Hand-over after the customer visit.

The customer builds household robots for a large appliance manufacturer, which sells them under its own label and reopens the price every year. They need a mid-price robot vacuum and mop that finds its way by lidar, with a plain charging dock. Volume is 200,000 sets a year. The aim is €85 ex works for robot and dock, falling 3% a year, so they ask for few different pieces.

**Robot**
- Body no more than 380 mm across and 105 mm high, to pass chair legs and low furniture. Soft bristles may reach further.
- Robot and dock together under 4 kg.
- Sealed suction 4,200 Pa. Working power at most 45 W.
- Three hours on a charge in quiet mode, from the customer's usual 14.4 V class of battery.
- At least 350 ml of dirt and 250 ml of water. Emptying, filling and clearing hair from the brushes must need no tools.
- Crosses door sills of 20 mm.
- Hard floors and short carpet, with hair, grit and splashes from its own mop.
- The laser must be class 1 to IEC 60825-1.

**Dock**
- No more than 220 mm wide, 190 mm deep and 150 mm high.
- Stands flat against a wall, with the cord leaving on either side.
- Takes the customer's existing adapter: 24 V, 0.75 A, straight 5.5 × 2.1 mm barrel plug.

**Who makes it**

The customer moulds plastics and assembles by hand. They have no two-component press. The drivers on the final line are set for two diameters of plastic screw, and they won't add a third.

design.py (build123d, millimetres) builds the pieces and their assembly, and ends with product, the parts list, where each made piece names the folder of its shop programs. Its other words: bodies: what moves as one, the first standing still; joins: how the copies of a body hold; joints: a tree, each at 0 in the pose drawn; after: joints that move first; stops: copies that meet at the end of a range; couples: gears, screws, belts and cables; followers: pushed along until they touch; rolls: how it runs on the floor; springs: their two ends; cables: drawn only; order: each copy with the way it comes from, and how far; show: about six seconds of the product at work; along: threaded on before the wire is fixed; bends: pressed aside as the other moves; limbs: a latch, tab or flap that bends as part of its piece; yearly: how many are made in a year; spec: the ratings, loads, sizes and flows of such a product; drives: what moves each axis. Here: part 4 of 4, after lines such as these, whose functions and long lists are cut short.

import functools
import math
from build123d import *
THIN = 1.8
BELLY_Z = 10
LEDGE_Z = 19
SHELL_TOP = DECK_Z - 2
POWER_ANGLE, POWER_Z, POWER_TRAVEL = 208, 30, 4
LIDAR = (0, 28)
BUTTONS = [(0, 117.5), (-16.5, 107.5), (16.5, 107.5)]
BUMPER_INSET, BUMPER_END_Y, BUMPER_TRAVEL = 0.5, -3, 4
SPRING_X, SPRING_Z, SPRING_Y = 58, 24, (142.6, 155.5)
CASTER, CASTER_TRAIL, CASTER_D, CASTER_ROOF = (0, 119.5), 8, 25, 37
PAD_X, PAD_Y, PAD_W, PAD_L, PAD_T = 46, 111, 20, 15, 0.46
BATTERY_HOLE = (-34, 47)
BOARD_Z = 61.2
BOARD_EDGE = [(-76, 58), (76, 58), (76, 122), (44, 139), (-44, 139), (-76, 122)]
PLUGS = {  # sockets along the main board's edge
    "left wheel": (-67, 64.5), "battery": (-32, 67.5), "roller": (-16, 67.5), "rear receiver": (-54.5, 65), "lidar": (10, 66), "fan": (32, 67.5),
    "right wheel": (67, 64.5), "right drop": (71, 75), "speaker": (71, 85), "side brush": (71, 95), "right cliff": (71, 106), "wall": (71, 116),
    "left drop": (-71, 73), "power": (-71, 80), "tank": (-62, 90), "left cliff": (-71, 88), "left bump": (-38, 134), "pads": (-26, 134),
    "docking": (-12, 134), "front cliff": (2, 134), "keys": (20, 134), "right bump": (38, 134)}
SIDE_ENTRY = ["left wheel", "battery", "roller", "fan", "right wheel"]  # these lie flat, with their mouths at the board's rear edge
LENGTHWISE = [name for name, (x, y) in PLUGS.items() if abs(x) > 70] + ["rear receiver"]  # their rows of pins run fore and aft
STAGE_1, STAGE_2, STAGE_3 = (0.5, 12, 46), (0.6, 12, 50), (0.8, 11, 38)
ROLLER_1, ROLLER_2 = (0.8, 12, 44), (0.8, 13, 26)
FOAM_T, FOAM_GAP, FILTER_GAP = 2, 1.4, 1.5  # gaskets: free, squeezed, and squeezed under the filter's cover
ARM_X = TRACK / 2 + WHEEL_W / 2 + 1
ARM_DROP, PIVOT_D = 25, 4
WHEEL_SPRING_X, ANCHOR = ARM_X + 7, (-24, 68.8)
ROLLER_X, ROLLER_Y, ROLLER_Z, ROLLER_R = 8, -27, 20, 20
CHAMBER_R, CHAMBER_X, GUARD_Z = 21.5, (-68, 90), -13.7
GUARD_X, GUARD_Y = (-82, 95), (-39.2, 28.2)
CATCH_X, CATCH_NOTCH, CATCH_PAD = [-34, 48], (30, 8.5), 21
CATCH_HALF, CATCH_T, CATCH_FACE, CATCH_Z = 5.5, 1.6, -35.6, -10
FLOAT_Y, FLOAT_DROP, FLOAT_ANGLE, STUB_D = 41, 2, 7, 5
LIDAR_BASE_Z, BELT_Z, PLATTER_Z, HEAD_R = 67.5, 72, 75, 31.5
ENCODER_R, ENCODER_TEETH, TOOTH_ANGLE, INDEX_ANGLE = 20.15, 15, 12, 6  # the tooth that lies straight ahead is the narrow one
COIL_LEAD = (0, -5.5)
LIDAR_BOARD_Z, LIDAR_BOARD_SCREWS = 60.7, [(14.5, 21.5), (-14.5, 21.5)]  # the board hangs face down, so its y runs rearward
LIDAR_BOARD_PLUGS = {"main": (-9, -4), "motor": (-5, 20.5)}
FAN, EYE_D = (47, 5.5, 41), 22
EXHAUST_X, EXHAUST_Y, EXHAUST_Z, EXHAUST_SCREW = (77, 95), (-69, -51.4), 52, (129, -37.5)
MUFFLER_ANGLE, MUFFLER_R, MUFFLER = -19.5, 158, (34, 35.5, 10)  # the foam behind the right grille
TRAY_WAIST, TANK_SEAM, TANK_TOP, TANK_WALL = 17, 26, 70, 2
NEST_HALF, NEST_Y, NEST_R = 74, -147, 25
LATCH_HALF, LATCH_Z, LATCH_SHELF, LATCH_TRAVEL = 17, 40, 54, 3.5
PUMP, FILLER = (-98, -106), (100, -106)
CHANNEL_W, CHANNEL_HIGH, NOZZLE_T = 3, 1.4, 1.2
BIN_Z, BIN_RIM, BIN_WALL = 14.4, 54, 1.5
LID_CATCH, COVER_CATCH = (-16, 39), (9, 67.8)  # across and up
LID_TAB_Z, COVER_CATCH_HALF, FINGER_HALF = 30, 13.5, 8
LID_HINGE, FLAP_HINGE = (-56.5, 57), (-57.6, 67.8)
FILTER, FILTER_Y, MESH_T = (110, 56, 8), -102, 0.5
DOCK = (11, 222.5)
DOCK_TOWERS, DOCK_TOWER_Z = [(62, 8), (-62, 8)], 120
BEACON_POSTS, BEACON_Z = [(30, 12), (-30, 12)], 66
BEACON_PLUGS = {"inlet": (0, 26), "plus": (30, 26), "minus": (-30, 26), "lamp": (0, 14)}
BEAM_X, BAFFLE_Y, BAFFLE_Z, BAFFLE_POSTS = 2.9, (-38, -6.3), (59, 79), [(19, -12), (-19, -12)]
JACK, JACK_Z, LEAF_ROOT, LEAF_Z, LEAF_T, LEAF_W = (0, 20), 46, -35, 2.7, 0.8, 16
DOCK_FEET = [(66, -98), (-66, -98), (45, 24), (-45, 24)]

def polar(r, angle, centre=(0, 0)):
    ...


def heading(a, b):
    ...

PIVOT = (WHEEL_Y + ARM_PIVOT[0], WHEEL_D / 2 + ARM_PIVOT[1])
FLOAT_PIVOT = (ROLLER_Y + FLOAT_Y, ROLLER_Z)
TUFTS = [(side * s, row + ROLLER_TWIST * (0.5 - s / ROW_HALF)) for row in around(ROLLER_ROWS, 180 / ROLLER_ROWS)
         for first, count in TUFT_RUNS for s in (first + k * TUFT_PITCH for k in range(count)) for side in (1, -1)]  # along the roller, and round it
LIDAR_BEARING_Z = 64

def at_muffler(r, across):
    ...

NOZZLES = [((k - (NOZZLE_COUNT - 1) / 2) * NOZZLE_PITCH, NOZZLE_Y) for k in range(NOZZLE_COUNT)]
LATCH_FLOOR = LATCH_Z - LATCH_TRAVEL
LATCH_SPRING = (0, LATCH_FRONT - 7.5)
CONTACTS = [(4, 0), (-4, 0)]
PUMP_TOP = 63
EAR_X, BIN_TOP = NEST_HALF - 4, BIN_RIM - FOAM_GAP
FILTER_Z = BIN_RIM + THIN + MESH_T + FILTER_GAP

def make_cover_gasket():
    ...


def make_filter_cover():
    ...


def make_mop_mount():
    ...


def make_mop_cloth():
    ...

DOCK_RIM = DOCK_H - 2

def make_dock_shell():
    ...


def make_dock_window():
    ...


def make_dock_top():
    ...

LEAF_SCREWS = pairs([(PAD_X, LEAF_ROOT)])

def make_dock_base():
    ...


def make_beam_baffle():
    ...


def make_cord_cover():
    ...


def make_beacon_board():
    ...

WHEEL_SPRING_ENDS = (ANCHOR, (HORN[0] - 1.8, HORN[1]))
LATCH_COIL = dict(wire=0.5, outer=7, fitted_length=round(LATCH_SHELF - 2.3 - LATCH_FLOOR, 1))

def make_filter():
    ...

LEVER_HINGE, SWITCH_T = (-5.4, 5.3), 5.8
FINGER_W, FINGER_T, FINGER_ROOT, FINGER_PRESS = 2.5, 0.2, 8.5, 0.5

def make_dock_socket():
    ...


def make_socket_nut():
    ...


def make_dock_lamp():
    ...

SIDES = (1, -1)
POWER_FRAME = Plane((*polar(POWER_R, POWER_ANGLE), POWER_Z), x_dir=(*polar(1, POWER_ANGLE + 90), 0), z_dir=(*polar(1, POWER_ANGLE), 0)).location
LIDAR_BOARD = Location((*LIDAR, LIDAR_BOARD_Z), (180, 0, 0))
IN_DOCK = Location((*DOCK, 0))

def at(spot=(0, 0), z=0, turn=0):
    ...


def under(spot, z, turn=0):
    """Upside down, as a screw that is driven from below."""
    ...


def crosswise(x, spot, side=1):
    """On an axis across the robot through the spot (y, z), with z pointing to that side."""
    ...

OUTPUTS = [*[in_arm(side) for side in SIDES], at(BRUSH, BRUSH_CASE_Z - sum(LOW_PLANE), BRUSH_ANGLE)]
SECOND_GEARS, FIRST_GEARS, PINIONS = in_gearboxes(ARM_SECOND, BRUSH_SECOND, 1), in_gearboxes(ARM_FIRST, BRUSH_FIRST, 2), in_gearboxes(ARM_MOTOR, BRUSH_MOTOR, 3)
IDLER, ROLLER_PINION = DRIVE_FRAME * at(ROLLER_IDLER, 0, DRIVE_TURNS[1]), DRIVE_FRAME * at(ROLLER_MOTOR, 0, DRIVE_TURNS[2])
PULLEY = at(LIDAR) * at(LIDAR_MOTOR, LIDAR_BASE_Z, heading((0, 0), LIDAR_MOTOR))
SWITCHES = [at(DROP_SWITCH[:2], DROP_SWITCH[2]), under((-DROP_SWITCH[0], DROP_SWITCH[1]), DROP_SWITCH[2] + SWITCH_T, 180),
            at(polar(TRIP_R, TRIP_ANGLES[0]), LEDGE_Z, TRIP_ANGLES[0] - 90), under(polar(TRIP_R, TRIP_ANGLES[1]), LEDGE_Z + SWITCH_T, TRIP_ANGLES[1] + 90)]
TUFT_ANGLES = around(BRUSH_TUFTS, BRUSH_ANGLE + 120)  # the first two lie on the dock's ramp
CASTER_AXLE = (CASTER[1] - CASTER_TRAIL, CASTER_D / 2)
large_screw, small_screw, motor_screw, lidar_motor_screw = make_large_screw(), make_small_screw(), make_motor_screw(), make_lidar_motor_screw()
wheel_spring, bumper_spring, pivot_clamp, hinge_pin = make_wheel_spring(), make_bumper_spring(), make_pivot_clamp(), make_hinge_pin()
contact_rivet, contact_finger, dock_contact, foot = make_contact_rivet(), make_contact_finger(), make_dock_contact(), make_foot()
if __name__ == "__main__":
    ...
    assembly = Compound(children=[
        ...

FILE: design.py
        at((0, FILTER_Y), FILTER_Z) * make_filter(),  # Filter-1
        Location() * make_filter_cover(),  # Filter cover-1
        at(z=TANK_TOP - THIN - FOAM_T) * make_cover_gasket(),  # Cover gasket-1

        *[crosswise(side * x, spot, side) * hinge_pin for x, spot in ((EAR_X - 5.4, LID_HINGE), (EAR_X - 8.5, FLAP_HINGE)) for side in SIDES],  # Hinge pin
        Location() * make_mop_mount(),  # Mop mount-1
        Location() * make_mop_cloth(),  # Mop cloth-1
        IN_DOCK * make_dock_base(),  # Dock base-1
        IN_DOCK * make_dock_shell(),  # Dock shell-1
        IN_DOCK * make_dock_window(),  # Dock window-1
        IN_DOCK * make_dock_top(),  # Dock top-1
        IN_DOCK * make_cord_cover(),  # Cord cover-1
        *[IN_DOCK * under(spot, DOCK_TOWER_Z - 2) * large_screw for spot in DOCK_TOWERS],  # Dock screw
        *[IN_DOCK * at(spot, LEAF_Z) * dock_contact for spot in LEAF_SCREWS],  # Dock contact
        *[IN_DOCK * under(spot, LEAF_Z) * small_screw for spot in LEAF_SCREWS],  # Contact screw
        IN_DOCK * at(z=BEACON_Z) * make_beacon_board(),  # Beacon board-1
        *[IN_DOCK * at(spot, BEACON_Z + 1.6) * small_screw for spot in BEACON_POSTS],  # Beacon screw
        IN_DOCK * make_beam_baffle(),  # Beam baffle-1
        *[IN_DOCK * at(spot, BAFFLE_Z[1] + 1.6) * small_screw for spot in BAFFLE_POSTS],  # Baffle screw
        IN_DOCK * under(JACK, JACK_Z) * make_dock_socket(),  # Dock socket-1
        IN_DOCK * at(JACK, JACK_Z + 2) * make_socket_nut(),  # Socket nut-1
        IN_DOCK * at(z=DOCK_RIM - 4) * make_dock_lamp(),  # Dock lamp-1
        *[IN_DOCK * at(spot, 3) * foot for spot in DOCK_FEET],  # Dock foot
    ])


# ---------------------------------------------------------------- the product

WHITE, BLACK, GREY, BLUE, NATURAL = "#f4f4f4 plastic", "#1b1b1d plastic", "#c9cacd plastic", "#a9b6d2 frosted plastic", "#efece2 plastic"
UP, DOWN, AHEAD, BEHIND, RIGHT, LEFT = [0, 0, 1], [0, 0, -1], [0, 1, 0], [0, -1, 0], [1, 0, 0], [-1, 0, 0]
HANDS = [(1, "right", 1), (2, "left", -1)]
GEARBOXES = [(1, "right", "right arm", "right wheel"), (2, "left", "left arm", "left wheel"), (3, "brush", "frame", "side brush")]


def made(name, material, finish, **more):
    return {name: {"folder": name.lower().replace(" ", "_"), "material": material, "finish": finish, **more}}


def bought(what, *names, **more):
    return {name: {"bought": what, **more} for name in names}


def motor(name, what, grams, shaft_grams, d, pitch, spacing):
    threads = [{"male": False, "d": d, "pitch": pitch, "from": [0, side * spacing / 2, 0], "to": [0, side * spacing / 2, -4]} for side in SIDES]
    return {**bought(what, name, material="steel", finish="zinc steel", grams=grams, threads=threads), **bought(what, name + " shaft", material="steel", finish="steel", grams=shaft_grams)}


def one(*names):
    return [f"{name}-1" for name in names]


def nth(k, *names):
    return [f"{name}-{k}" for name in names]


def some(name, first, last):
    return [f"{name}-{k}" for k in range(first, last + 1)]


def point(place):
    return [round(v, 3) for v in place.position]


def way_of(place, local):
    return [round(v, 4) for v in (place * Pos(local)).position - place.position]


def hinge(name, on, place, axis, **more):
    return {"name": name, "type": "hinge", "on": on, "moves": name, "at": place, "axis": axis, **more}


def slide(name, on, place, axis, low, high, **more):
    return {"name": name, "type": "slide", "on": on, "moves": name, "at": place, "axis": axis, "range": [low, high], **more}


def mesh(follows, drive, stage, small, large):
    return {"follows": follows, "drive": drive, "ratio": -stage[2] / stage[1], "between": [small, large]}


def put(copies, way=None, travel=40, **more):
    copies = [copies] if isinstance(copies, str) else copies
    return {"put": copies, "from": way, "travel": travel, **more} if way else {"put": copies, **more}


def group(name, *steps):
    return {"group": name, "steps": list(steps)}


def into_socket(plug, before, pin=0):
    """The last two points of a lead: straight into a socket of the main board that lies flat, or down into one that stands."""
    x, y = PLUGS[plug][0] + pin, PLUGS[plug][1]
    if plug in SIDE_ENTRY:
        return [(x, BOARD_EDGE[0][1] - back, BOARD_Z + 4.5) for back in (5, -1)]
    return [(*polar(4.5, heading((x, y), before), (x, y)), BOARD_Z + 9.8), (x, y, BOARD_Z + 7.5)]


def lead(width, colour, *points, plug=None, pin=0, body="frame", cores=2, row=None):
    """Cores side by side through points, each on the body named before it, that may end in a socket of the main board; row is the way its pins run."""
    path = []
    for item in [*points, *(["frame", *into_socket(plug, points[-1], pin)] if plug else [])]:
        if isinstance(item, str):
            body = item
        else:
            path.append((body, Vector(item)))
    legs = [(b - a).normalized() for (_, a), (_, b) in zip(path, path[1:])]
    ways = [(a + b).normalized() for a, b in zip(legs[:1] + legs, legs + legs[-1:])]
    sides = [Plane((0, 0, 0), z_dir=ways[0]).x_dir]
    for way in ways[1:]:
        sides.append((sides[-1] - way * sides[-1].dot(way)).normalized())
    if plug or row:
        row = Vector(row or (AHEAD if plug in LENGTHWISE else RIGHT))
        sides[-1] = row * math.copysign(1, row.dot(sides[-1]))
    d = round(width / cores, 1)
    sides = [side * (d + 0.7 * (k in (0, len(path) - 1))) for k, side in enumerate(sides)]  # the cores part at their terminals
    return [{"d": d, "finish": (colour, "black", "grey")[k] + " plastic",
             "through": [[on, [round(v, 1) for v in p + side * (k - (cores - 1) / 2)], [round(v, 2) for v in way]] for (on, p), way, side in zip(path, ways, sides)]}
            for k in range(cores)]


def wheel_module(k, hand, side):
    out, inward, hand = [side, 0, 0], [-side, 0, 0], hand.capitalize()
    return [group(f"{hand} wheel", put(f"Wheel hub-{k}"), put(f"Tyre-{k}", out)),
            group(f"{hand} axle", put(f"Output gear-{k}"), put(f"Axle-{k}", out)),
            group(f"{hand} arm", put(f"{hand} arm case-1"), put(nth(2 * k - 1, "Wheel bearing outer ring", "Wheel bearing inner ring"), out),
                  put(f"@{hand} axle", out),  # a sleeve backs the first bearing's inner ring through the empty seat of the second
                  put(nth(2 * k, "Wheel bearing outer ring", "Wheel bearing inner ring"), inward),  # pressed on both rings, with the axle's head on the anvil
                  put(nth(k, "Wheel motor", "Wheel motor shaft"), inward), put(some("Motor screw", 2 * k - 1, 2 * k), out), put(f"Motor pinion-{k}", out),
                  put([f"Gear pin-{k}", f"Gear pin-{k + 3}"], out), put(f"First gear-{k}", out), put(f"Second gear-{k}", out), put(f"{hand} arm cover-1", out),
                  put(some("Gearbox screw", 3 * k - 2, 3 * k), out), put(f"@{hand} wheel", inward, 60),
                  put(f"Wheel clip-{k}", path=[[0, -3.6, 0], [-side * 20, 0, 0]])),
            group(f"{hand} wheel module", put(f"{hand} wheel housing-1"), put(nth(k, "Microswitch", "Microswitch lever"), DOWN, 70), put(f"@{hand} arm", DOWN, 80),
                  put(f"Pivot shaft-{k}", out, 70), put(f"Wheel spring-{k}", UP))]


product = {
    "name": "Robot vacuum and mop with lidar and charging dock",
    "yearly": 200000,
    "pieces": {
        **made("Chassis", "PC-ABS", BLACK), **made("Top shell", "ABS", WHITE), **made("Top cover", "ABS", WHITE), **made("Turret cap", "ABS", WHITE),
        **made("Sensor strip", "ABS", WHITE), **made("Button", "PC", GREY), **made("Power knob", "ABS", WHITE), **made("Battery hatch", "ABS", BLACK),
        **made("Bumper", "PC-ABS", BLACK), **made("Bumper window", "PC", "#3a3a40 plastic"), **made("Bumper strip", "PC-ABS", BLACK),
        **made("Charging pad", "brass C260", "nickel", set=True), **made("Nose weight", "mild steel S235", "zinc steel"),
        **made("Caster yoke", "PA6", BLACK), **made("Caster wheel", "acetal (POM)", WHITE), **made("Caster stem", "cold-heading steel C10C", "zinc steel"),
        **made("Right wheel housing", "PC-ABS", BLACK), **made("Left wheel housing", "PC-ABS", BLACK),
        **made("Right arm case", "PA6-GF30", BLACK), **made("Left arm case", "PA6-GF30", BLACK),
        **made("Right arm cover", "PA6-GF30", BLACK), **made("Left arm cover", "PA6-GF30", BLACK),
        **made("Wheel hub", "PA6-GF30", BLACK), **made("Tyre", "TPE", "black rubber"), **made("Axle", "cold-heading steel C10C", "zinc steel"),
        **made("Motor pinion", "acetal (POM)", NATURAL), **made("First gear", "acetal (POM)", NATURAL),
        **made("Second gear", "acetal (POM)", NATURAL), **made("Output gear", "acetal (POM)", NATURAL),
        **made("Brush gear case", "ABS", BLACK), **made("Brush gear cover", "acetal (POM)", BLACK), **made("Side brush hub", "TPU", BLACK), **made("Side brush core", "PA6-GF30", BLACK),
        **made("Roller housing", "PC-ABS", BLACK), **made("Roller guard", "PC-ABS", BLACK), **made("Guard lip", "TPE", "black rubber"),
        **made("Bellows", "rubber EPDM", "black rubber"), **made("Pivot clamp", "ABS", BLACK),
        **made("Roller gear case", "ABS", BLACK), **made("Roller gear cover", "ABS", BLACK), **made("Roller pinion", "acetal (POM)", NATURAL),
        **made("Roller idler gear", "acetal (POM)", NATURAL), **made("Roller socket gear", "acetal (POM)", NATURAL),
        **made("Roller tube", "ABS", GREY), **made("Roller drive end", "ABS", GREY), **made("Roller idle end", "ABS", GREY),
        **made("Roller end cap", "acetal (POM)", GREY), **made("Roller blade", "TPE", "#3d7fc4 rubber"),
        **made("Lidar base", "ABS", BLACK), **made("Lidar rotor", "ABS", BLACK), **made("Lidar pulley", "acetal (POM)", NATURAL), **made("Lidar hood", "ABS", BLACK),
        **made("Duct", "ABS", BLACK), **made("Exhaust duct", "ABS", BLACK), **made("Duct lid", "ABS", BLACK), **made("Outlet seal", "foam", "black foam"),
        **made("Port seal", "foam", "black foam"), **made("Fan seal", "foam", "black foam"), **made("Exhaust foam", "foam", "black foam"),
        **made("Inlet seal", "foam", "black foam"), **made("Lid gasket", "foam", "black foam"), **made("Cover gasket", "foam", "black foam"), **made("Filter gasket", "foam", "black foam"),
        **made("Tank shell", "ABS", BLUE), **made("Tank tray", "ABS", BLUE), **made("Tank latch", "ABS", WHITE), **made("Latch cover", "ABS", BLUE),
        **made("Pump cover", "ABS", BLUE), **made("Nozzle strip", "ABS", BLUE), **made("Filling plug", "silicone", GREY),
        **made("Dust bin", "ABS", BLUE), **made("Bin lid", "ABS", BLUE), **made("Filter cover", "PC", BLUE), **made("Inlet flap", "rubber NBR", "black rubber"),
        **made("Prefilter", "fabric", "white fabric"), **made("Felt washer", "felt", "grey felt"), **made("Mop mount", "PC-ABS", GREY), **made("Mop cloth", "fabric", "#b9c0c9 fabric"),
        **made("Dock base", "ABS", WHITE), **made("Dock shell", "ABS", WHITE), **made("Dock window", "PC", "#0e0e10 plastic"), **made("Dock top", "ABS", WHITE),
        **made("Cord cover", "ABS", WHITE), **made("Beam baffle", "ABS", BLACK), **made("Dock contact", "phosphor bronze", "nickel", flexible=True),
        **made("Wheel spring", "spring steel", "steel"), **made("Bumper spring", "spring steel", "steel"), **made("Latch spring", "stainless steel 304", "stainless steel"),
        **made("Main board", "FR4", "green"), **made("Button board", "FR4", "green"), **made("Lidar board", "FR4", "green"), **made("Beacon board", "FR4", "green"),
        **bought("TAPPING 2.9x9.5", "Shell screw", "Main board screw", "Housing screw", "Brush gearbox screw", "Clamp screw", "Blower screw", "Dock screw"),
        **bought("TAPPING 2.2x6.5", "Cover screw", "Turret screw", "Button board screw", "Hatch screw", "Sensor screw", "Strip screw", "Gearbox screw",
                 "Roller gearbox screw", "Lidar screw", "Head screw", "Lidar board screw", "Duct screw", "Contact screw", "Beacon screw", "Baffle screw"),
        **bought("TAPPING 2.9x19", "Weight screw"),
        **bought("ISO7045 M2.5x5", "Motor screw"), **bought("ISO7045 M2x4", "Lidar motor screw"),  # both set with thread lock
        **bought("ISO2338 2x14", "Gear pin"), **bought("ISO2338 3x14", "Roller stub"), **bought("ISO2338 4x60", "Pivot shaft"),
        **bought("knurled pin 2 x 8, stainless, knurled at one end", "Hinge pin", material="stainless steel 304", finish="stainless steel", grams=0.2),
        **bought("knurled pin 3 x 30, stainless, knurled at one end", "Caster axle", material="stainless steel 304", finish="stainless steel", grams=1.7),
        **bought("DIN6799 2.3", "Wheel clip"), **bought("ORING 4x1.5", "Pump ring"), **bought("ORING 3x1.5", "Caster ring"),
        **bought("BEARING 685", "Wheel bearing outer ring", "Wheel bearing inner ring"), **bought("BEARING 6800", "Roller bearing outer ring", "Roller bearing inner ring"),
        **bought("BEARING 6804", "Lidar bearing outer ring", "Lidar bearing inner ring"),
        **bought("sintered bronze bush 5 x 9 x 5", "Brush bush", material="sintered bronze", finish="bronze", grams=1.5),
        **bought("round drive belt 2 mm, endless, 196 long", "Lidar belt", material="polyurethane", finish="black rubber", grams=0.7, flexible=True),
        **motor("Wheel motor", "brushed DC motor 370, 14.4 V 3 W, 5600 rpm, 4 mN m, stall 20 mN m at 1.1 A, suppressed, with Hall encoder", 54, 3, 2.5, 0.45, 17),
        **motor("Roller motor", "brushed DC motor 385, 14.4 V 9 W, 10500 rpm, 8 mN m, stall 50 mN m at 4 A, suppressed", 74, 1.6, 2.5, 0.45, 16),
        **motor("Brush motor", "brushed DC motor 500, 14.4 V 1.6 W, 9000 rpm, 1.5 mN m, stall 8 mN m at 0.6 A, suppressed", 43, 0.65, 2.5, 0.45, 17),
        **motor("Lidar motor", "brushed DC motor 300, 5 V 0.4 W, 4200 rpm, 0.6 mN m, stall 3 mN m at 0.3 A, suppressed", 21, 0.45, 2, 0.4, 17),
        **bought("brushless DC blower motor 14.4 V 30 W, 36000 rpm, 4200 Pa sealed, with driver and speed output", "Blower", material="PBT", finish=BLACK, grams=105),
        **bought("brushless DC blower motor 14.4 V 30 W, 36000 rpm, 4200 Pa sealed, with driver and speed output", "Impeller", material="PBT", finish=GREY, grams=20),
        **bought("diaphragm water pump 5 V 0.6 W, 80 ml/min, with anti-siphon valve", "Pump", material="PP", finish=WHITE, grams=16),
        **bought("lithium-ion battery pack 14.4 V 5 Ah, four 21700 cells, with protection board, thermistor and socket", "Battery", material="PVC", finish="#2f6fc0 plastic", grams=315),
        **bought("pleated filter H11, 110 x 56 x 8", "Filter", material="paper", finish="white", grams=14),
        **bought("infrared cliff sensor 3.3 V", "Cliff sensor", material="PC", finish=BLACK, grams=4),
        **bought("infrared sensor 3.3 V, twin lens", "Docking receiver", "Wall sensor", material="PC", finish=BLACK, grams=3),
        **bought("infrared receiver strip 3.3 V, three eyes", "Rear receiver", material="PC", finish=BLACK, grams=1.5),
        **bought("laser ranging head 5 V 0.5 W, class 1, with rectifier and regulator for its coil, and infrared data lamp", "Lidar ranging head", material="PC", finish=BLACK, grams=16),
        **bought("wireless power coil 19 x 8, 24 uH, 5 V 1 W", "Power coil", material="copper", finish="copper", grams=2),
        **bought("reflective optical encoder 3.3 V", "Lidar encoder", material="PC", finish=BLACK, grams=0.1),
        **bought("subminiature microswitch with lever, 13 x 6, 3 A", "Microswitch", material="pbt", finish=BLACK, grams=0.5),
        **bought("subminiature microswitch with lever, 13 x 6, 3 A", "Microswitch lever", material="stainless steel 301", finish="stainless steel", grams=0.1),
        **bought("slide switch SPDT 3 A, 12.7 x 6.9, 4 mm travel", "Power switch", material="zinc steel", finish="zinc steel", grams=1.5),
        **bought("slide switch SPDT 3 A, 12.7 x 6.9, 4 mm travel", "Power switch lever", material="pa6", finish=BLACK, grams=0.3),
        **bought("tactile switch 6 x 6 x 2.5, surface mount, 1.6 N", "Key switch", "Key switch plunger", material="pa6", finish=BLACK, grams=0.1),
        **bought("voice speaker 28 mm, 8 ohm, 1 W", "Speaker", material="zinc steel", finish="zinc steel", grams=5.5),
        **bought("contact rivet 4 x 0.6, shank 2 x 2.5", "Contact rivet", material="copper", finish="nickel", grams=0.1),
        **bought("spring contact block, 2 fingers, 2 A", "Contact block", material="pbt", finish=BLACK, grams=0.7),
        **bought("spring contact block, 2 fingers, 2 A", "Contact finger", material="phosphor bronze", finish="nickel", grams=0.04, flexible=True),
        **bought("nylon bristle tuft 2.5 x 14, with staple", "Roller tuft", material="nylon bristles", finish="#55565a plastic", grams=0.06, flexible=True),
        **bought("nylon bristle tuft", "Bristle tuft", "Bent bristle tuft", material="nylon bristles", finish="#9c9da1 plastic", grams=0.3, flexible=True),
        **bought("JACK 5.5x2.1", "Dock socket"), **bought("ISO4035 M8x1", "Socket nut"), **bought("LED 3", "Dock lamp"), **bought("FOOT 10x3", "Dock foot"),
    },
    "bodies": {
        "frame": one("Chassis"),
        "dock": [*one("Dock base", "Dock shell", "Dock window", "Dock top", "Cord cover", "Beacon board", "Beam baffle", "Dock socket", "Socket nut", "Dock lamp"), *some("Dock screw", 1, 2),
                 *some("Dock contact", 1, 2), *some("Contact screw", 1, 2), *some("Beacon screw", 1, 2), *some("Baffle screw", 1, 2), *some("Dock foot", 1, 4)],
        "bumper": [*one("Bumper", "Bumper window", "Bumper strip"), *some("Strip screw", 1, 8)],
        "tank": [*one("Tank shell", "Tank tray", "Nozzle strip", "Latch cover", "Latch spring", "Pump", "Pump cover", "Filling plug", "Mop mount", "Mop cloth"), *some("Contact rivet", 1, 2), *some("Pump ring", 1, 2)],
        "latch": one("Tank latch"),
        "bin": [*one("Dust bin", "Inlet flap"), *some("Hinge pin", 1, 2)],
        "bin lid": [*one("Bin lid", "Lid gasket", "Prefilter", "Filter gasket", "Filter"), *some("Hinge pin", 3, 4)],
        "filter cover": one("Filter cover", "Cover gasket"),
        "power slide": one("Power switch lever", "Power knob"),
        **{f"button {k}": nth(k, "Button", "Key switch plunger") for k in (1, 2, 3)},
        **{f"switch lever {k}": nth(k, "Microswitch lever") for k in (1, 2, 3, 4)},
        "caster": one("Caster yoke", "Caster stem", "Caster ring", "Caster axle"),
        "caster wheel": one("Caster wheel"),
        **{f"{hand} arm": [*one(f"{hand.capitalize()} arm case", f"{hand.capitalize()} arm cover"), *nth(k, "Wheel motor", "Gear pin"), f"Gear pin-{k + 3}",
                           *some("Wheel bearing outer ring", 2 * k - 1, 2 * k), *some("Motor screw", 2 * k - 1, 2 * k), *some("Gearbox screw", 3 * k - 2, 3 * k)] for k, hand, _ in HANDS},
        **{f"{hand} wheel": [*nth(k, "Wheel hub", "Tyre", "Wheel clip", "Axle", "Output gear"), *some("Wheel bearing inner ring", 2 * k - 1, 2 * k)] for k, hand, _ in HANDS},
        **{f"{hand} rotor": nth(k, "Wheel motor shaft", "Motor pinion") for k, hand, _ in HANDS},
        **{f"{name} {gear_name.lower()}": nth(k, gear_name) for k, name, _, _ in GEARBOXES for gear_name in ("First gear", "Second gear")},
        "side brush": [*nth(3, "Axle", "Output gear"), *one("Side brush hub", "Side brush core"), *some("Bent bristle tuft", 1, 2), *some("Bristle tuft", 1, 4)],
        "brush rotor": ["Brush motor shaft-1", "Motor pinion-3"],
        "float": [*one("Roller housing", "Roller guard", "Guard lip", "Roller end cap", "Roller gear case", "Roller gear cover", "Roller motor", "Roller bearing outer ring"),
                  "Gear pin-7", *some("Motor screw", 7, 8), *some("Gearbox screw", 9, 10), *some("Roller gearbox screw", 1, 2)],
        "roller": [*one("Roller tube", "Roller drive end", "Roller idle end", "Roller stub", "Felt washer", "Roller socket gear", "Roller bearing inner ring", "Roller blade"),
                   *some("Roller tuft", 1, len(TUFTS))],
        "roller idler": one("Roller idler gear"),
        "roller rotor": one("Roller motor shaft", "Roller pinion"),
        "lidar": [*one("Lidar rotor", "Lidar hood", "Lidar ranging head", "Lidar encoder", "Lidar bearing outer ring"), "Power coil-2", *some("Head screw", 1, 2)],
        "lidar pulley": one("Lidar motor shaft", "Lidar pulley"),
        "fan": one("Impeller"),
    },
    "joins": [  # the welds of small, flat pieces are ultrasonic, drawn without their energy directors
        [*one("Sensor strip", "Top cover"), "weld"], [*one("Rear receiver", "Sensor strip"), "glue"], [*one("Contact block", "Top shell"), "press"],
        *[[f"Contact finger-{k}", "Contact block-1", "press"] for k in (1, 2)],
        *[[f"Key switch-{k}", "Button board-1", "solder"] for k in (1, 2, 3)],
        *[[f"Charging pad-{k}", "Chassis-1", "stake"] for k in (1, 2)],
        [*one("Speaker", "Chassis"), "glue"], [*one("Power switch", "Chassis"), "glue"], [*one("Power knob", "Power switch lever"), "press"],
        *[[f"Microswitch-{k}", "Chassis-1", "glue"] for k in (3, 4)],
        [*one("Bumper window", "Bumper"), "glue"],
        [*one("Caster stem", "Caster yoke"), "press"], [*one("Caster axle", "Caster yoke"), "press"],
        *[join for k, hand, _ in HANDS for housing, case in [one(f"{hand.capitalize()} wheel housing", f"{hand.capitalize()} arm case")] for join in (
            [f"Microswitch-{k}", housing, "glue"], [f"Pivot shaft-{k}", housing, "press"], [f"Gear pin-{k}", case, "press"], [f"Gear pin-{k + 3}", case, "press"],
            *[[f"Wheel bearing outer ring-{j}", case, "press"] for j in (2 * k - 1, 2 * k)], *[[f"Wheel bearing inner ring-{j}", f"Axle-{k}", "press"] for j in (2 * k - 1, 2 * k)],
            [*nth(k, "Tyre", "Wheel hub"), "overmould"], [*nth(k, "Wheel hub", "Axle"), "press"], [*nth(k, "Motor pinion", "Wheel motor shaft"), "press"])],
        *[[*nth(k, "Output gear", "Axle"), "press"] for k in (1, 2, 3)],
        ["Motor pinion-3", "Brush motor shaft-1", "press"], *[[f"Gear pin-{k}", "Brush gear case-1", "press"] for k in (3, 6)], [*one("Brush bush", "Brush gear cover"), "press"],
        ["Side brush hub-1", "Axle-3", "snap"],
        *[["Side brush hub-1", insert, "overmould"] for insert in ["Side brush core-1", *some("Bent bristle tuft", 1, 2), *some("Bristle tuft", 1, 4)]],
        [*one("Roller guard", "Roller housing"), "snap"], [*one("Guard lip", "Roller guard"), "glue"], [*one("Inlet seal", "Chassis"), "glue"],
        [*one("Bellows", "Chassis"), "glue"],  # its other end is glued round the spout of the roller's housing
        ["Gear pin-7", "Roller gear case-1", "press"], [*one("Roller pinion", "Roller motor shaft"), "press"],
        [*one("Roller bearing outer ring", "Roller gear case"), "glue"], [*one("Roller bearing inner ring", "Roller socket gear"), "press"],
        [*one("Roller drive end", "Roller tube"), "glue"], [*one("Roller idle end", "Roller tube"), "glue"], [*one("Roller stub", "Roller idle end"), "glue"],
        [*one("Roller blade", "Roller tube"), "overmould"], *[[tuft_copy, "Roller tube-1", "press"] for tuft_copy in some("Roller tuft", 1, len(TUFTS))],
        [*one("Lidar bearing inner ring", "Lidar base"), "glue"], [*one("Lidar bearing outer ring", "Lidar rotor"), "glue"], [*one("Lidar hood", "Lidar rotor"), "glue"],
        [*one("Lidar pulley", "Lidar motor shaft"), "press"], [*one("Power coil", "Lidar base"), "glue"], ["Power coil-2", "Lidar rotor-1", "glue"], [*one("Lidar encoder", "Lidar rotor"), "glue"],
        [*one("Duct lid", "Duct"), "weld"], [*one("Duct lid", "Exhaust duct"), "weld"], [*one("Port seal", "Duct"), "glue"], [*one("Exhaust foam", "Exhaust duct"), "glue"],
        [*one("Fan seal", "Blower"), "glue"], [*one("Outlet seal", "Blower"), "glue"],
        [*one("Tank shell", "Tank tray"), "weld"],  # on a hot plate, seam and standpipe in one stroke; both rims are drawn as welded, without the 0.5 that melts off
        [*one("Nozzle strip", "Tank tray"), "weld"], [*one("Latch cover", "Tank shell"), "weld"], [*one("Pump cover", "Tank shell"), "weld"],
        *[[f"Contact rivet-{k}", "Pump cover-1", "glue"] for k in (1, 2)], [*one("Filling plug", "Tank shell"), "snap"],
        [*one("Mop mount", "Tank tray"), "snap"], [*one("Inlet flap", "Dust bin"), "glue"],  # the flap along its top edge only, so that it swings
        [*one("Mop cloth", "Mop mount"), "glue"],  # hook-and-loop tape, so that it comes off for washing
        [*one("Lid gasket", "Bin lid"), "glue"], [*one("Cover gasket", "Filter cover"), "glue"], [*one("Filter gasket", "Prefilter"), "glue"],
        *[[f"Hinge pin-{k}", "Dust bin-1", "press"] for k in (1, 2)], *[[f"Hinge pin-{k}", "Bin lid-1", "press"] for k in (3, 4)], [*one("Prefilter", "Bin lid"), "glue"], [*one("Filter", "Filter gasket"), "rests"],
        [*one("Dock window", "Dock shell"), "glue"], [*one("Cord cover", "Dock base"), "snap"], [*one("Dock lamp", "Dock top"), "glue"],
        *[[f"Dock foot-{k}", holder, "glue"] for k, holder in enumerate(one("Dock base", "Dock base", "Cord cover", "Cord cover"), 1)],
    ],
    "joints": [
        slide("dock", "frame", [*DOCK, 0], AHEAD, 0, 300, loose=True),  # the dock stands free on the floor and the robot drives off it
        slide("bumper", "frame", [0, 160, LEDGE_Z], BEHIND, 0, BUMPER_TRAVEL),  # a touch on one flank turns it on the other side's peg, and trips that flank's switch alone
        slide("tank", "frame", [0, -120, BELLY_Z], BEHIND, 0, 130, comes_out=True, after={"latch": LATCH_TRAVEL}),
        slide("latch", "tank", [*LATCH_SPRING, LATCH_Z], DOWN, 0, LATCH_TRAVEL),
        slide("bin", "tank", [0, FILTER_Y, BIN_Z], UP, 0, 70, comes_out=True, holds_by="hand", after={"latch": LATCH_TRAVEL, "tank": 130}),
        hinge("bin lid", "bin", [0, *LID_HINGE], LEFT, range=[0, 110], holds_by="hand", after={"latch": LATCH_TRAVEL, "tank": 130, "bin": 70, "lid catch": 4}),
        hinge("filter cover", "bin lid", [0, *FLAP_HINGE], LEFT, range=[0, 90], holds_by="hand", after={"latch": LATCH_TRAVEL, "tank": 130, "bin": 70, "cover catch": 4.5}),
        slide("power slide", "frame", point(POWER_FRAME), way_of(POWER_FRAME, LEFT), 0, POWER_TRAVEL),
        *[slide(f"button {k}", "frame", [*spot, SHELL_TOP], DOWN, 0, 0.25) for k, spot in enumerate(BUTTONS, 1)],
        *[hinge(f"switch lever {k}", "frame", point(place * at(LEVER_HINGE, SWITCH_T / 2)), way_of(place, DOWN), range=[0, 12]) for k, place in enumerate(SWITCHES, 1)],
        hinge("caster", "frame", [*CASTER, CASTER_ROOF], UP, after={"dock": 300}),
        hinge("caster wheel", "caster", [0, *CASTER_AXLE], LEFT),
        *[hinge(f"{hand} arm", "frame", [side * ARM_X, *PIVOT], RIGHT, range=[0, ARM_DROP], lifted=True) for _, hand, side in HANDS],
        *[hinge(name, carrier, point(places[k - 1]), UP if k == 3 else LEFT) for k, box, carrier, output in GEARBOXES
          for name, places in ((output, OUTPUTS), (f"{box} second gear", SECOND_GEARS), (f"{box} first gear", FIRST_GEARS), (f"{box} rotor", PINIONS))],
        hinge("float", "frame", [0, *FLOAT_PIVOT], LEFT, range=[-FLOAT_DROP, FLOAT_ANGLE], holds_by="load", lifted=True),  # its weight keeps the roller on the floor, and in a dip of 1.4
        hinge("roller", "float", [ROLLER_X, ROLLER_Y, ROLLER_Z], LEFT),  # sweeps rearward, up the guard's lip
        hinge("roller idler", "float", point(IDLER), LEFT),
        hinge("roller rotor", "float", point(ROLLER_PINION), LEFT),
        hinge("lidar", "frame", [*LIDAR, LIDAR_BEARING_Z], UP),
        hinge("lidar pulley", "frame", point(PULLEY), UP),
        hinge("fan", "frame", list(FAN), AHEAD),
    ],
    "limbs": [{"name": name, "of": "Bin lid-1", "box": [[x - half - 0.5, NEST_Y - 1, min(root, tip)], [x + half + 0.5, NEST_Y + 3, max(root, tip)]], "at": [x, NEST_Y + 0.75, root], "axis": axis,
               "range": [0, angle], "after": {"latch": LATCH_TRAVEL, "tank": 130, "bin": 70}}
              for name, x, half, root, tip, axis, angle in (("lid catch", LID_CATCH[0], 6, BIN_RIM - 0.1, LID_TAB_Z - 1, LEFT, 4),
                                                            ("cover catch", COVER_CATCH[0], COVER_CATCH_HALF, BIN_RIM + THIN + 0.1, TANK_TOP + 1, RIGHT, 4.5))]
             + [{"name": f"guard latch {k}", "of": "Roller guard-1", "box": [[x - CATCH_PAD / 2 - 0.5, GUARD_Y[0] - 1, GUARD_Z - 3], [x + CATCH_PAD / 2 + 0.5, CATCH_FACE + 3.2, 1]],
                 "at": [x, ROLLER_Y + CATCH_FACE + 3.2, ROLLER_Z - CATCH_T / 2], "axis": RIGHT, "range": [0, 8]} for k, x in enumerate(CATCH_X, 1)],
    "stops": [
        *[{"joint": f"{hand} arm", "at": ARM_DROP, "between": one(f"{hand.capitalize()} arm case", "Chassis")} for _, hand, _ in HANDS],
        {"joint": "latch", "at": 0, "between": one("Tank latch", "Latch cover")}, {"joint": "latch", "at": LATCH_TRAVEL, "between": one("Tank latch", "Tank shell")},
        {"joint": "bumper", "at": 0, "between": one("Bumper strip", "Chassis")}, {"joint": "bumper", "at": BUMPER_TRAVEL, "between": one("Bumper", "Chassis")},
        *[{"joint": f"{hand} arm", "at": 0, "between": one(f"{hand.capitalize()} arm cover", f"{hand.capitalize()} wheel housing")} for _, hand, _ in HANDS],
        {"joint": "float", "at": -FLOAT_DROP, "between": one("Roller gear cover", "Chassis")},
    ],
    "couples": [
        *[couple for k, box, _, output in GEARBOXES for couple in (
            mesh(f"{box} second gear", output, STAGE_3, *nth(k, "Second gear", "Output gear")),
            mesh(f"{box} first gear", f"{box} second gear", STAGE_2, *nth(k, "First gear", "Second gear")),
            mesh(f"{box} rotor", f"{box} first gear", STAGE_1, *nth(k, "Motor pinion", "First gear")))],
        mesh("roller idler", "roller", ROLLER_2, *one("Roller idler gear", "Roller socket gear")),
        mesh("roller rotor", "roller idler", ROLLER_1, *one("Roller pinion", "Roller idler gear")),
        {"follows": "lidar pulley", "drive": "lidar", "between": one("Lidar pulley", "Lidar rotor"), "belt": "Lidar belt-1"},
    ],
    "followers": [{"joint": f"switch lever {k}", "between": [f"Microswitch lever-{k}", pusher], "toward": -1}
                  for k, pusher in enumerate(one("Right arm case", "Left arm case", "Bumper", "Bumper"), 1)],
    "drives": [
        *[{"joint": f"{hand} wheel", "by": nth(k, "Wheel motor", "Wheel motor shaft"), "rated": 0.17, "peak": 0.65, "speed": 505, "brake": False} for k, hand, _ in HANDS],
        {"joint": "side brush", "by": one("Brush motor", "Brush motor shaft"), "rated": 0.06, "peak": 0.33, "speed": 840, "brake": False},
        {"joint": "roller", "by": one("Roller motor", "Roller motor shaft"), "rated": 0.05, "peak": 0.3, "speed": 7200, "brake": False},
        {"joint": "lidar", "by": one("Lidar motor", "Lidar motor shaft"), "rated": 0.0027, "peak": 0.013, "speed": 1980, "brake": False},
        {"joint": "fan", "by": one("Blower", "Impeller"), "rated": 0.006, "peak": 0.009, "speed": 216000, "brake": False},  # the wheel's rim runs at 81 m/s
    ],
    "rolls": {"along": AHEAD, "wheels": [["right wheel", "Tyre-1"], ["left wheel", "Tyre-2"], ["caster wheel", "Caster wheel-1"]]},
    "springs": [
        *[{"copy": f"Wheel spring-{k}", "from": ["frame", [side * WHEEL_SPRING_X, *WHEEL_SPRING_ENDS[0]]], "to": [f"{hand} arm", [side * WHEEL_SPRING_X, *WHEEL_SPRING_ENDS[1]]]} for k, hand, side in HANDS],
        *[{"copy": f"Bumper spring-{k}", "from": ["frame", [side * SPRING_X, SPRING_Y[0], SPRING_Z]], "to": ["bumper", [side * SPRING_X, SPRING_Y[1], SPRING_Z]]} for k, _, side in HANDS],
        {"copy": "Latch spring-1", "from": ["tank", [*LATCH_SPRING, LATCH_FLOOR]], "to": ["latch", [*LATCH_SPRING, LATCH_FLOOR + LATCH_COIL["fitted_length"]]]},
    ],
    "bends": [one("Bellows", "Roller housing"), *[nth(k, *pair) for k in (1, 2) for pair in (("Dock contact", "Charging pad"), ("Contact finger", "Contact rivet"))],
              *[[tuft_copy, other] for tuft_copy in [*some("Bent bristle tuft", 1, 2), *some("Bristle tuft", 1, 4)] for other in one("Dock base", "Dock contact")]],
    # Rails: 24 V 0.75 A from the dock's socket, over the beacon board's switch, which closes only while a robot stands on the contacts, to the pads
    #   (plus on the right) and the charger chip, which holds 0.8 A and 16.8 V by itself;
    #   14.4 V 5 A from the battery (protected, with thermistor), over a shunt by which the controller holds the robot to 45 W, through the main switch transistor, which the power slide turns on;
    #   5 V 1.5 A from a step-down converter that battery or dock feeds, so that a flat battery charges; 3.3 V 0.6 A from a regulator behind it.
    # Wheel motors: an H-bridge each on 14.4 V, limited to 0.85 A, six cores with the encoder.
    # Roller, side brush: low-side switches on 14.4 V, each with a shunt that tells the controller of a jam, two cores each.
    # Blower: 14.4 V, speed input and output, four cores. Pump: low-side switch on 5 V, over the tank's contacts.
    # Lidar board: 5 V and three signals, five cores. It switches the lidar's motor, drives the fixed coil by a bridge and a series capacitor at 175 kHz,
    #   and receives the head's data by infrared light. The turning coil and the encoder are wired to the head.
    # Cliff, wall and docking sensors, switches, buttons: 3.3 V inputs of the controller.
    # Speaker: amplifier on 5 V. The clean button and either drop switch stop the drives; the power slide cuts their supply.
    # The leads of the top (keys, lidar, rear receiver, tank) hang in loops, and are plugged in while it is held 80 above its place; the dock's lamp has such a loop too.
    "cables": sum([
        *[lead(d, colour, (30 + pin, 45.1, 53.1), (24 + pin, y + 0.2, z - 0.1), *[(x, y, z) for x in (14, 0, -16, -24)], (BATTERY_HOLE[0] + 0.5 + pin / 2, 45, 58), (BATTERY_HOLE[0] + 1 + pin * 0.8, 47.5, 63.5),
               plug="battery", pin=pin, cores=1)  # long enough to unplug the pack outside its bay
          for d, colour, pin, y, z in ((1.6, "red", -5, 43.3, 53.4), (0.8, "white", 0, 43.2, 55.1), (1.6, "black", 5, 44.9, 55.1))],
        *[lead(3.3, "red", f"{hand} arm", (side * 85, 50, 57), (side * 80, 49, 56.5), "frame", (side * 71.5, 34, 56.5), (side * 69.5, 33, 62.5), (side * 67.8, 41, 65.7), plug=f"{hand} wheel", cores=3)
          for _, hand, side in HANDS],  # in a free loop, for the arm's travel
        *[lead(1.6, "yellow", (side * 101, 28.5, 65), (side * 92, 27, 65.5), (side * 80, 30, 67), (side * 75, 38, 69), (side * 74.5, 60, 70.5), plug=f"{hand} drop") for _, hand, side in HANDS],
        lead(2.6, "red", "float", (-28, 0, 47), (-22, 5, 47), "frame", (-24, 26, 52), (-24, 38, 60.5), (-19, 47, 64.5), plug="roller"),
        lead(1.6, "red", (-8, -20, 55), (-8, -15, 51.5), (-7, -4, 49.5), (-5.5, 4, 50), point(LIDAR_BOARD * at(LIDAR_BOARD_PLUGS["motor"], 6))),
        lead(2.4, "red", point(LIDAR_BOARD * at(LIDAR_BOARD_PLUGS["main"], 6)), (-9, 31, 44), (-8, 28, 26), (2, 28, 17), (11, 31, 26), (15, 35.5, 46), (22, 37.5, 57), (23, 43, 61.5), (19, 53, 65), plug="lidar", cores=3),
        lead(1, "red", *[point(at(LIDAR) * at(COIL_LEAD, z)) for z in (LIDAR_BEARING_Z + 7, LIDAR_BEARING_Z + 1, LIDAR_BOARD_Z)]),
        lead(1, "red", *[point(at(LIDAR) * at(COIL_LEAD, z)) for z in (PLATTER_Z - 0.5, PLATTER_Z + 2)], body="lidar"),
        lead(1, "blue", *[point(at(LIDAR) * at((ENCODER_R - x, 0), PLATTER_Z + z)) for x, z in ((0, -0.5), (0, 2.2), (1, 4.6), (3.2, 5.6))], body="lidar"),
        lead(2.6, "red", (47, 31, 57), (44, 33, 61), (37, 38, 63), (33, 46, 65.3), plug="fan"),
        lead(1.6, "red", (75, 82, 52), (80, 88, 55), (82, 93, 63), (79.5, 95, 69), plug="side brush"),
        lead(1.6, "blue", (0, 151, 32), (0, 149, 37), (0, 145.5, 43), (1, 143, 60), (2, 141.5, 68), plug="front cliff"),
        lead(1.6, "blue", (-6, 152, 54), (-8, 149, 63), (-10.5, 143, 69.5), plug="docking"),
        *[lead(1.6, "blue", (side * 152, 38, 32), *[(side * x, y, z) for (x, y), z in ((polar(156, 15), 50), (polar(156, 21), 62), (polar(156, 31), 68), (polar(150.5, 35), 68))],
               (side * 96, 94, 69), plug=f"{hand} cliff") for _, hand, side in HANDS],
        lead(1.6, "blue", (134, 81, 54), (130, 86, 61), (122, 86, 64.5), (100, 97, 62), (86, 107, 61.5), (80, 114, 66), plug="wall"),
        lead(1.6, "yellow", *[(*polar(r, angle), z) for r, angle, z in ((153.9, 31, 22.5), (154.3, 32, 31), (153, 37, 38), (140, 44, 44))], (80, 120, 55), (60, 135, 66), (50, 137, 70.5), plug="right bump"),
        lead(1.6, "yellow", *[(*polar(r, angle), z) for r, angle, z in ((153.9, 149, 22.5), (154.5, 149, 50), (154.5, 147.5, 61), (150.5, 145, 64.5))], (-100, 100, 62.5), (-86, 112, 62.5), (-60, 133, 70), plug="left bump"),
        lead(0.8, "red", (PAD_X, 116, 12.7), (44, 120, 20), (36, 124, 44), (10, 134, 56), (-16, 141, 59), (-24, 142.5, 66), plug="pads", pin=0.75, cores=1),
        lead(0.8, "black", (-PAD_X, 116, 12.7), (-44, 120, 20), (-32, 141, 48), (-28, 143, 60), (-27, 142.5, 66), plug="pads", pin=-0.75, cores=1),
        lead(1.6, "white", (133, -58, 17), (122, -62, 26), (100, -60, 40), (91, -45, 48), (89, 5, 48.6), (78, 16, 48.5), (75.5, 34, 47.5), (74.5, 54, 51), (77, 68, 56), (80.5, 76, 63), (78.5, 81, 69.5), plug="speaker"),
        lead(1.6, "red", (-134, -71.5, 30), (-124, -66, 36), (-100, -58, 52), (-88, -40, 62), (-76, 0, 65), (-58, 22, 66), (-55.5, 36, 67), (-59, 52, 70.3), (-64, 68, 71), plug="power"),
        *[lead(0.8, colour, (PUMP[0] + x, PUMP[1] + FINGER_ROOT, SHELL_TOP - 3.9),
               *[(u + x / 10, v, z) for u, v, z in ((-98, -90, 71.7), (-98, -77, 71.3), (-93, -62, 66), (-91, -44, 46), (-90, -26, 38), (-89, -8, 50), (-80, 6, 68), (-58, 19, 70.5), (-51, 36, 71), (-51, 74, 71.6))],
               plug="tank", pin=x / 5, cores=1) for (x, _), colour in zip(CONTACTS, ("red", "black"))],
        lead(1.6, "blue", (-37, -158.5, 72.3), (-37, -140, 72.3), (-37, -75, 72.3), (-37, -52, 71.5), (-42, -30, 67), (-46, -5, 64.5), (-46, 15, 61), (-46, 22, 42), (-48, 29, 32), (-50, 36, 42), (-52, 42, 58), (-54, 52, 68),
             plug="rear receiver"),
        lead(1.6, "white", (14, 122.8, 67), (12.5, 128, 67), (10, 138, 66), (11, 143.5, 58), (16, 143, 46), (28, 139, 30), (36, 136, 26), (40, 137, 34), (32, 142, 56), (25, 142, 67), plug="keys"),
        *[lead(1, colour, (PUMP[0] + x, PUMP[1], TANK_TOP - 2.5), (PUMP[0] + x, PUMP[1], PUMP_TOP), body="tank", cores=1) for (x, _), colour in zip(CONTACTS, ("red", "black"))],
        lead(2.2, "red", *[point(IN_DOCK * Pos(p)) for p in ((*JACK, JACK_Z + 13), (0, 26, 62), (0, 35, 66), (0, 35.5, 75), (0, 30, 79), (*BEACON_PLUGS["inlet"], 74))], body="dock"),
        *[lead(1.6, colour, *[point(IN_DOCK * Pos(side * x, y, z)) for x, y, z in ((50, -30, 3.4), (48, -18, 9), (46, -14, 22), (46, -4, 50), (45, 14, 72), (37, 23, 81), (*BEACON_PLUGS["plus"], 74))], body="dock", cores=1)
          for side, colour in ((1, "red"), (-1, "black"))],
        lead(2.4, "white", *[point(IN_DOCK * Pos(p)) for p in ((0, 0, 122), (-4, 0, 110), (-22, 2, 92), (-42, 6, 98), (-40, 14, 116), (-18, 18, 112), (-3, 15, 90), (*BEACON_PLUGS["lamp"], 76), (*BEACON_PLUGS["lamp"], BEACON_Z + 1.6))],
             body="dock", row=RIGHT),  # soldered to the board
    ], []),
    "order": [
        *wheel_module(*HANDS[0]), *wheel_module(*HANDS[1]),
        group("caster fork", put("Caster yoke-1"), put("Caster wheel-1", DOWN), put("Caster axle-1", RIGHT, 50), put("Caster stem-1", UP), put("Caster ring-1", UP)),
        group("roller drive", put("Roller gear case-1"), put(one("Roller bearing outer ring", "Roller bearing inner ring"), RIGHT),
              put(one("Roller motor", "Roller motor shaft"), RIGHT), put(some("Motor screw", 7, 8), LEFT), put("Roller pinion-1", LEFT), put("Gear pin-7", LEFT)),

        group("roller module", put("Roller housing-1"), put("@roller drive", LEFT, 60), put(some("Roller gearbox screw", 1, 2), LEFT), put("Roller socket gear-1", LEFT),
              put("Roller idler gear-1", LEFT), put("Roller gear cover-1", LEFT), put(some("Gearbox screw", 9, 10), LEFT)),
        group("roller", put("Roller tube-1"), put("Roller blade-1", RIGHT, 150),
              *[put(some("Roller tuft", k + 1, k + 2), [0, *[round(v, 4) for v in polar(1, TUFTS[k][1])]], 20) for k in range(0, len(TUFTS), 2)],
              put("Roller drive end-1", LEFT), put("Roller idle end-1", RIGHT), put("Roller stub-1", RIGHT), put("Felt washer-1", RIGHT), put("Roller end cap-1", RIGHT)),
        group("guard", put("Roller guard-1"), put("Guard lip-1", DOWN)),
        group("brush cover", put("Brush gear cover-1"), put("Brush bush-1", DOWN)),
        group("brush axle", put("Output gear-3"), put("Axle-3", UP)),
        group("brush gearbox", put("Brush gear case-1"), put(one("Brush motor", "Brush motor shaft"), UP), put(some("Motor screw", 5, 6), DOWN), put("Motor pinion-3", DOWN),
              put(["Gear pin-3", "Gear pin-6"], DOWN), put("@brush axle", DOWN), put("First gear-3", DOWN), put("Second gear-3", DOWN), put("@brush cover", DOWN),
              put(some("Gearbox screw", 7, 8), DOWN)),
        group("brush", put("Side brush hub-1"), put("Side brush core-1", UP),
              *[put(tuft_copy, [*[round(v, 3) for v in polar(1, angle)], 0]) for tuft_copy, angle in zip([*some("Bent bristle tuft", 1, 2), *some("Bristle tuft", 1, 4)], TUFT_ANGLES)]),
        group("blower", put(one("Blower", "Impeller")), put("Fan seal-1", BEHIND), put("Outlet seal-1", RIGHT)),
        group("duct", put("Duct lid-1"), put("Duct-1", DOWN), put("Exhaust duct-1", DOWN), put("Port seal-1", BEHIND), put("Exhaust foam-1", [*[round(v, 4) for v in polar(1, MUFFLER_ANGLE)], 0])),
        group("lidar head", put("Lidar rotor-1"), put(["Power coil-2", "Lidar encoder-1"], DOWN), put("Lidar ranging head-1", UP), put(some("Head screw", 1, 2), UP), put("Lidar hood-1", UP)),
        group("lidar", put("Lidar base-1"), put(one("Lidar motor", "Lidar motor shaft"), DOWN), put(some("Lidar motor screw", 1, 2), UP), put("Lidar pulley-1", UP),
              put(one("Lidar bearing outer ring", "Lidar bearing inner ring"), UP), put("Power coil-1", UP), put("Lidar board-1", DOWN), put(some("Lidar board screw", 1, 2), DOWN),
              put("@lidar head", UP), put("Lidar belt-1", in_place="wound")),  # the belt is stretched on
        group("keys", put("Button board-1"), *[put(nth(k, "Key switch", "Key switch plunger"), UP) for k in (1, 2, 3)]),
        group("cover", put("Top cover-1"), put("Sensor strip-1", DOWN), put("Rear receiver-1", AHEAD), put(some("Button", 1, 3), DOWN)),
        group("contacts", put("Contact block-1"), put(some("Contact finger", 1, 2), DOWN)),
        group("top", put("Top shell-1"), put("@contacts", UP), put("@cover", UP), put(some("Cover screw", 1, 4), DOWN), put("Turret cap-1", UP), put(some("Turret screw", 1, 3), DOWN),
              put("@keys", DOWN), put(some("Button board screw", 1, 2), DOWN), put("@lidar", DOWN, 60), put(some("Lidar screw", 1, 4), DOWN)),
        group("pump cover", put("Pump cover-1"), put(some("Contact rivet", 1, 2), UP)),
        group("mop", put("Mop mount-1"), put("Mop cloth-1", DOWN)),
        group("filter cover", put("Filter cover-1"), put("Cover gasket-1", DOWN)),
        group("bin lid", put("Bin lid-1"), put("Lid gasket-1", DOWN), put("Prefilter-1", UP), put("Filter gasket-1", UP), put("Filter-1", UP), put("@filter cover", UP),
              put("Hinge pin-3", RIGHT), put("Hinge pin-4", LEFT)),
        group("bin", put("Dust bin-1"), put("Inlet flap-1", path=[[0, -12, 0], [0, 0, 50]]), put("@bin lid", UP), put("Hinge pin-1", RIGHT), put("Hinge pin-2", LEFT)),
        group("rear module", put("Tank tray-1"), put("Nozzle strip-1", DOWN), put("Tank shell-1", UP, 60), put(some("Pump ring", 1, 2), UP, 70), put("Pump-1", UP, 70), put("@pump cover", UP), put("Latch spring-1", UP), put("Tank latch-1", UP),
              put("Latch cover-1", UP), put("Filling plug-1", UP), put("@bin", UP, 70), put("@mop", DOWN)),
        group("bumper", put("Bumper-1"), put("Bumper window-1", AHEAD, 180)),
        group("dock shell", put("Dock shell-1"), put("Dock window-1", BEHIND, 60)),
        group("dock top", put("Dock top-1"), put("Dock lamp-1", DOWN)),
        group("dock", put("Dock base-1"), put(some("Dock contact", 1, 2), DOWN), put(some("Contact screw", 1, 2), DOWN), put("Dock socket-1", DOWN, 70), put("Socket nut-1", UP, 110),
              put("Beacon board-1", UP, 70), put(some("Beacon screw", 1, 2), UP), put("Beam baffle-1", UP, 70), put(some("Baffle screw", 1, 2), UP),
              put("@dock shell", UP, 130), put("@dock top", UP), put(some("Dock screw", 1, 2), DOWN, 130),
              put("Cord cover-1", DOWN), put(some("Dock foot", 1, 4), DOWN)),
        put("Chassis-1"), put(some("Charging pad", 1, 2), DOWN), put("@caster fork", DOWN), put("Speaker-1", UP, 70), put("Nose weight-1", UP, 70), put(some("Weight screw", 1, 2), UP, 60),
        put(one("Power switch", "Power switch lever"), UP, 60), *[put(nth(k, "Microswitch", "Microswitch lever"), UP, 60) for k in (3, 4)],
        put(some("Cliff sensor", 1, 3), UP, 70), put(some("Sensor screw", 1, 3), UP, 60), put(one("Docking receiver", "Wall sensor"), UP), put(some("Sensor screw", 4, 5), UP),
        put("Bellows-1", path=[[0, 25, 0], [0, 0, 60]]), put("@roller module", path=[[0, 0, 4], [0, 5, 7], [0, 8, 7], [0, 0, 13], [0, 5, 5], [0, 0, 60]]),
        put("Inlet seal-1", BEHIND), put(some("Pivot clamp", 1, 2), UP, 60), put(some("Clamp screw", 1, 2), UP, 60),
        put("@Right wheel module", UP, 80), put("@Left wheel module", UP, 80), put(some("Housing screw", 1, 6), UP, 60),
        put("@brush gearbox", UP, 80), put(some("Brush gearbox screw", 1, 3), UP, 60),
        put("@blower", UP, 70), put(some("Blower screw", 1, 2), UP), put("@duct", UP, 60), put(some("Duct screw", 1, 3), UP),
        put("Main board-1", UP), put(some("Main board screw", 1, 4), UP),
        put(some("Bumper spring", 1, 2), AHEAD), put("@bumper", UP, 70), put("Bumper strip-1", DOWN), put(some("Strip screw", 1, 8), DOWN),
        put("@rear module", BEHIND, 130), put("@top", UP, 80), put(some("Shell screw", 1, 6), DOWN, 70), put("Power knob-1", way_of(POWER_FRAME, UP)),
        put("Battery-1", DOWN, 60), put("Battery hatch-1", DOWN), put(some("Hatch screw", 1, 2), DOWN),
        put("@roller", path=[[5, 0, 0], [0, 0, -50]]), put("@guard", DOWN), put("@brush", DOWN),
        put("@dock", AHEAD, 120),
    ],
    "show": [
        {"light": True, "move": {"roll": -240, "dock": 240, "lidar": 360}, "seconds": 2},
        {"move": {"roll": -120, "dock": 120, "lidar": 720, "fan": 720, "roller": 720, "side brush": 360}, "seconds": 2.6, "steady": True},
        {"move": {"roll": 0, "dock": 0, "lidar": 1080}, "seconds": 1.4},
    ],
    "spec": {"grams": 3350, "volts": 14.4, "watts": 45, "run_hours": 3,
             "flows": [{"of": "water", "bar": 0.01, "in": [*FILLER, 55], "out": [*NOZZLES[-1], BELLY_Z + NOZZLE_T + CHANNEL_HIGH / 2], "bore": 1},
                       {"of": "air", "bar": 0.042, "in": [0, -68, 62], "out": [*[round(v, 1) for v in at_muffler(MUFFLER_R - 5, 0)], EXHAUST_Z], "bore": 5}]},
}
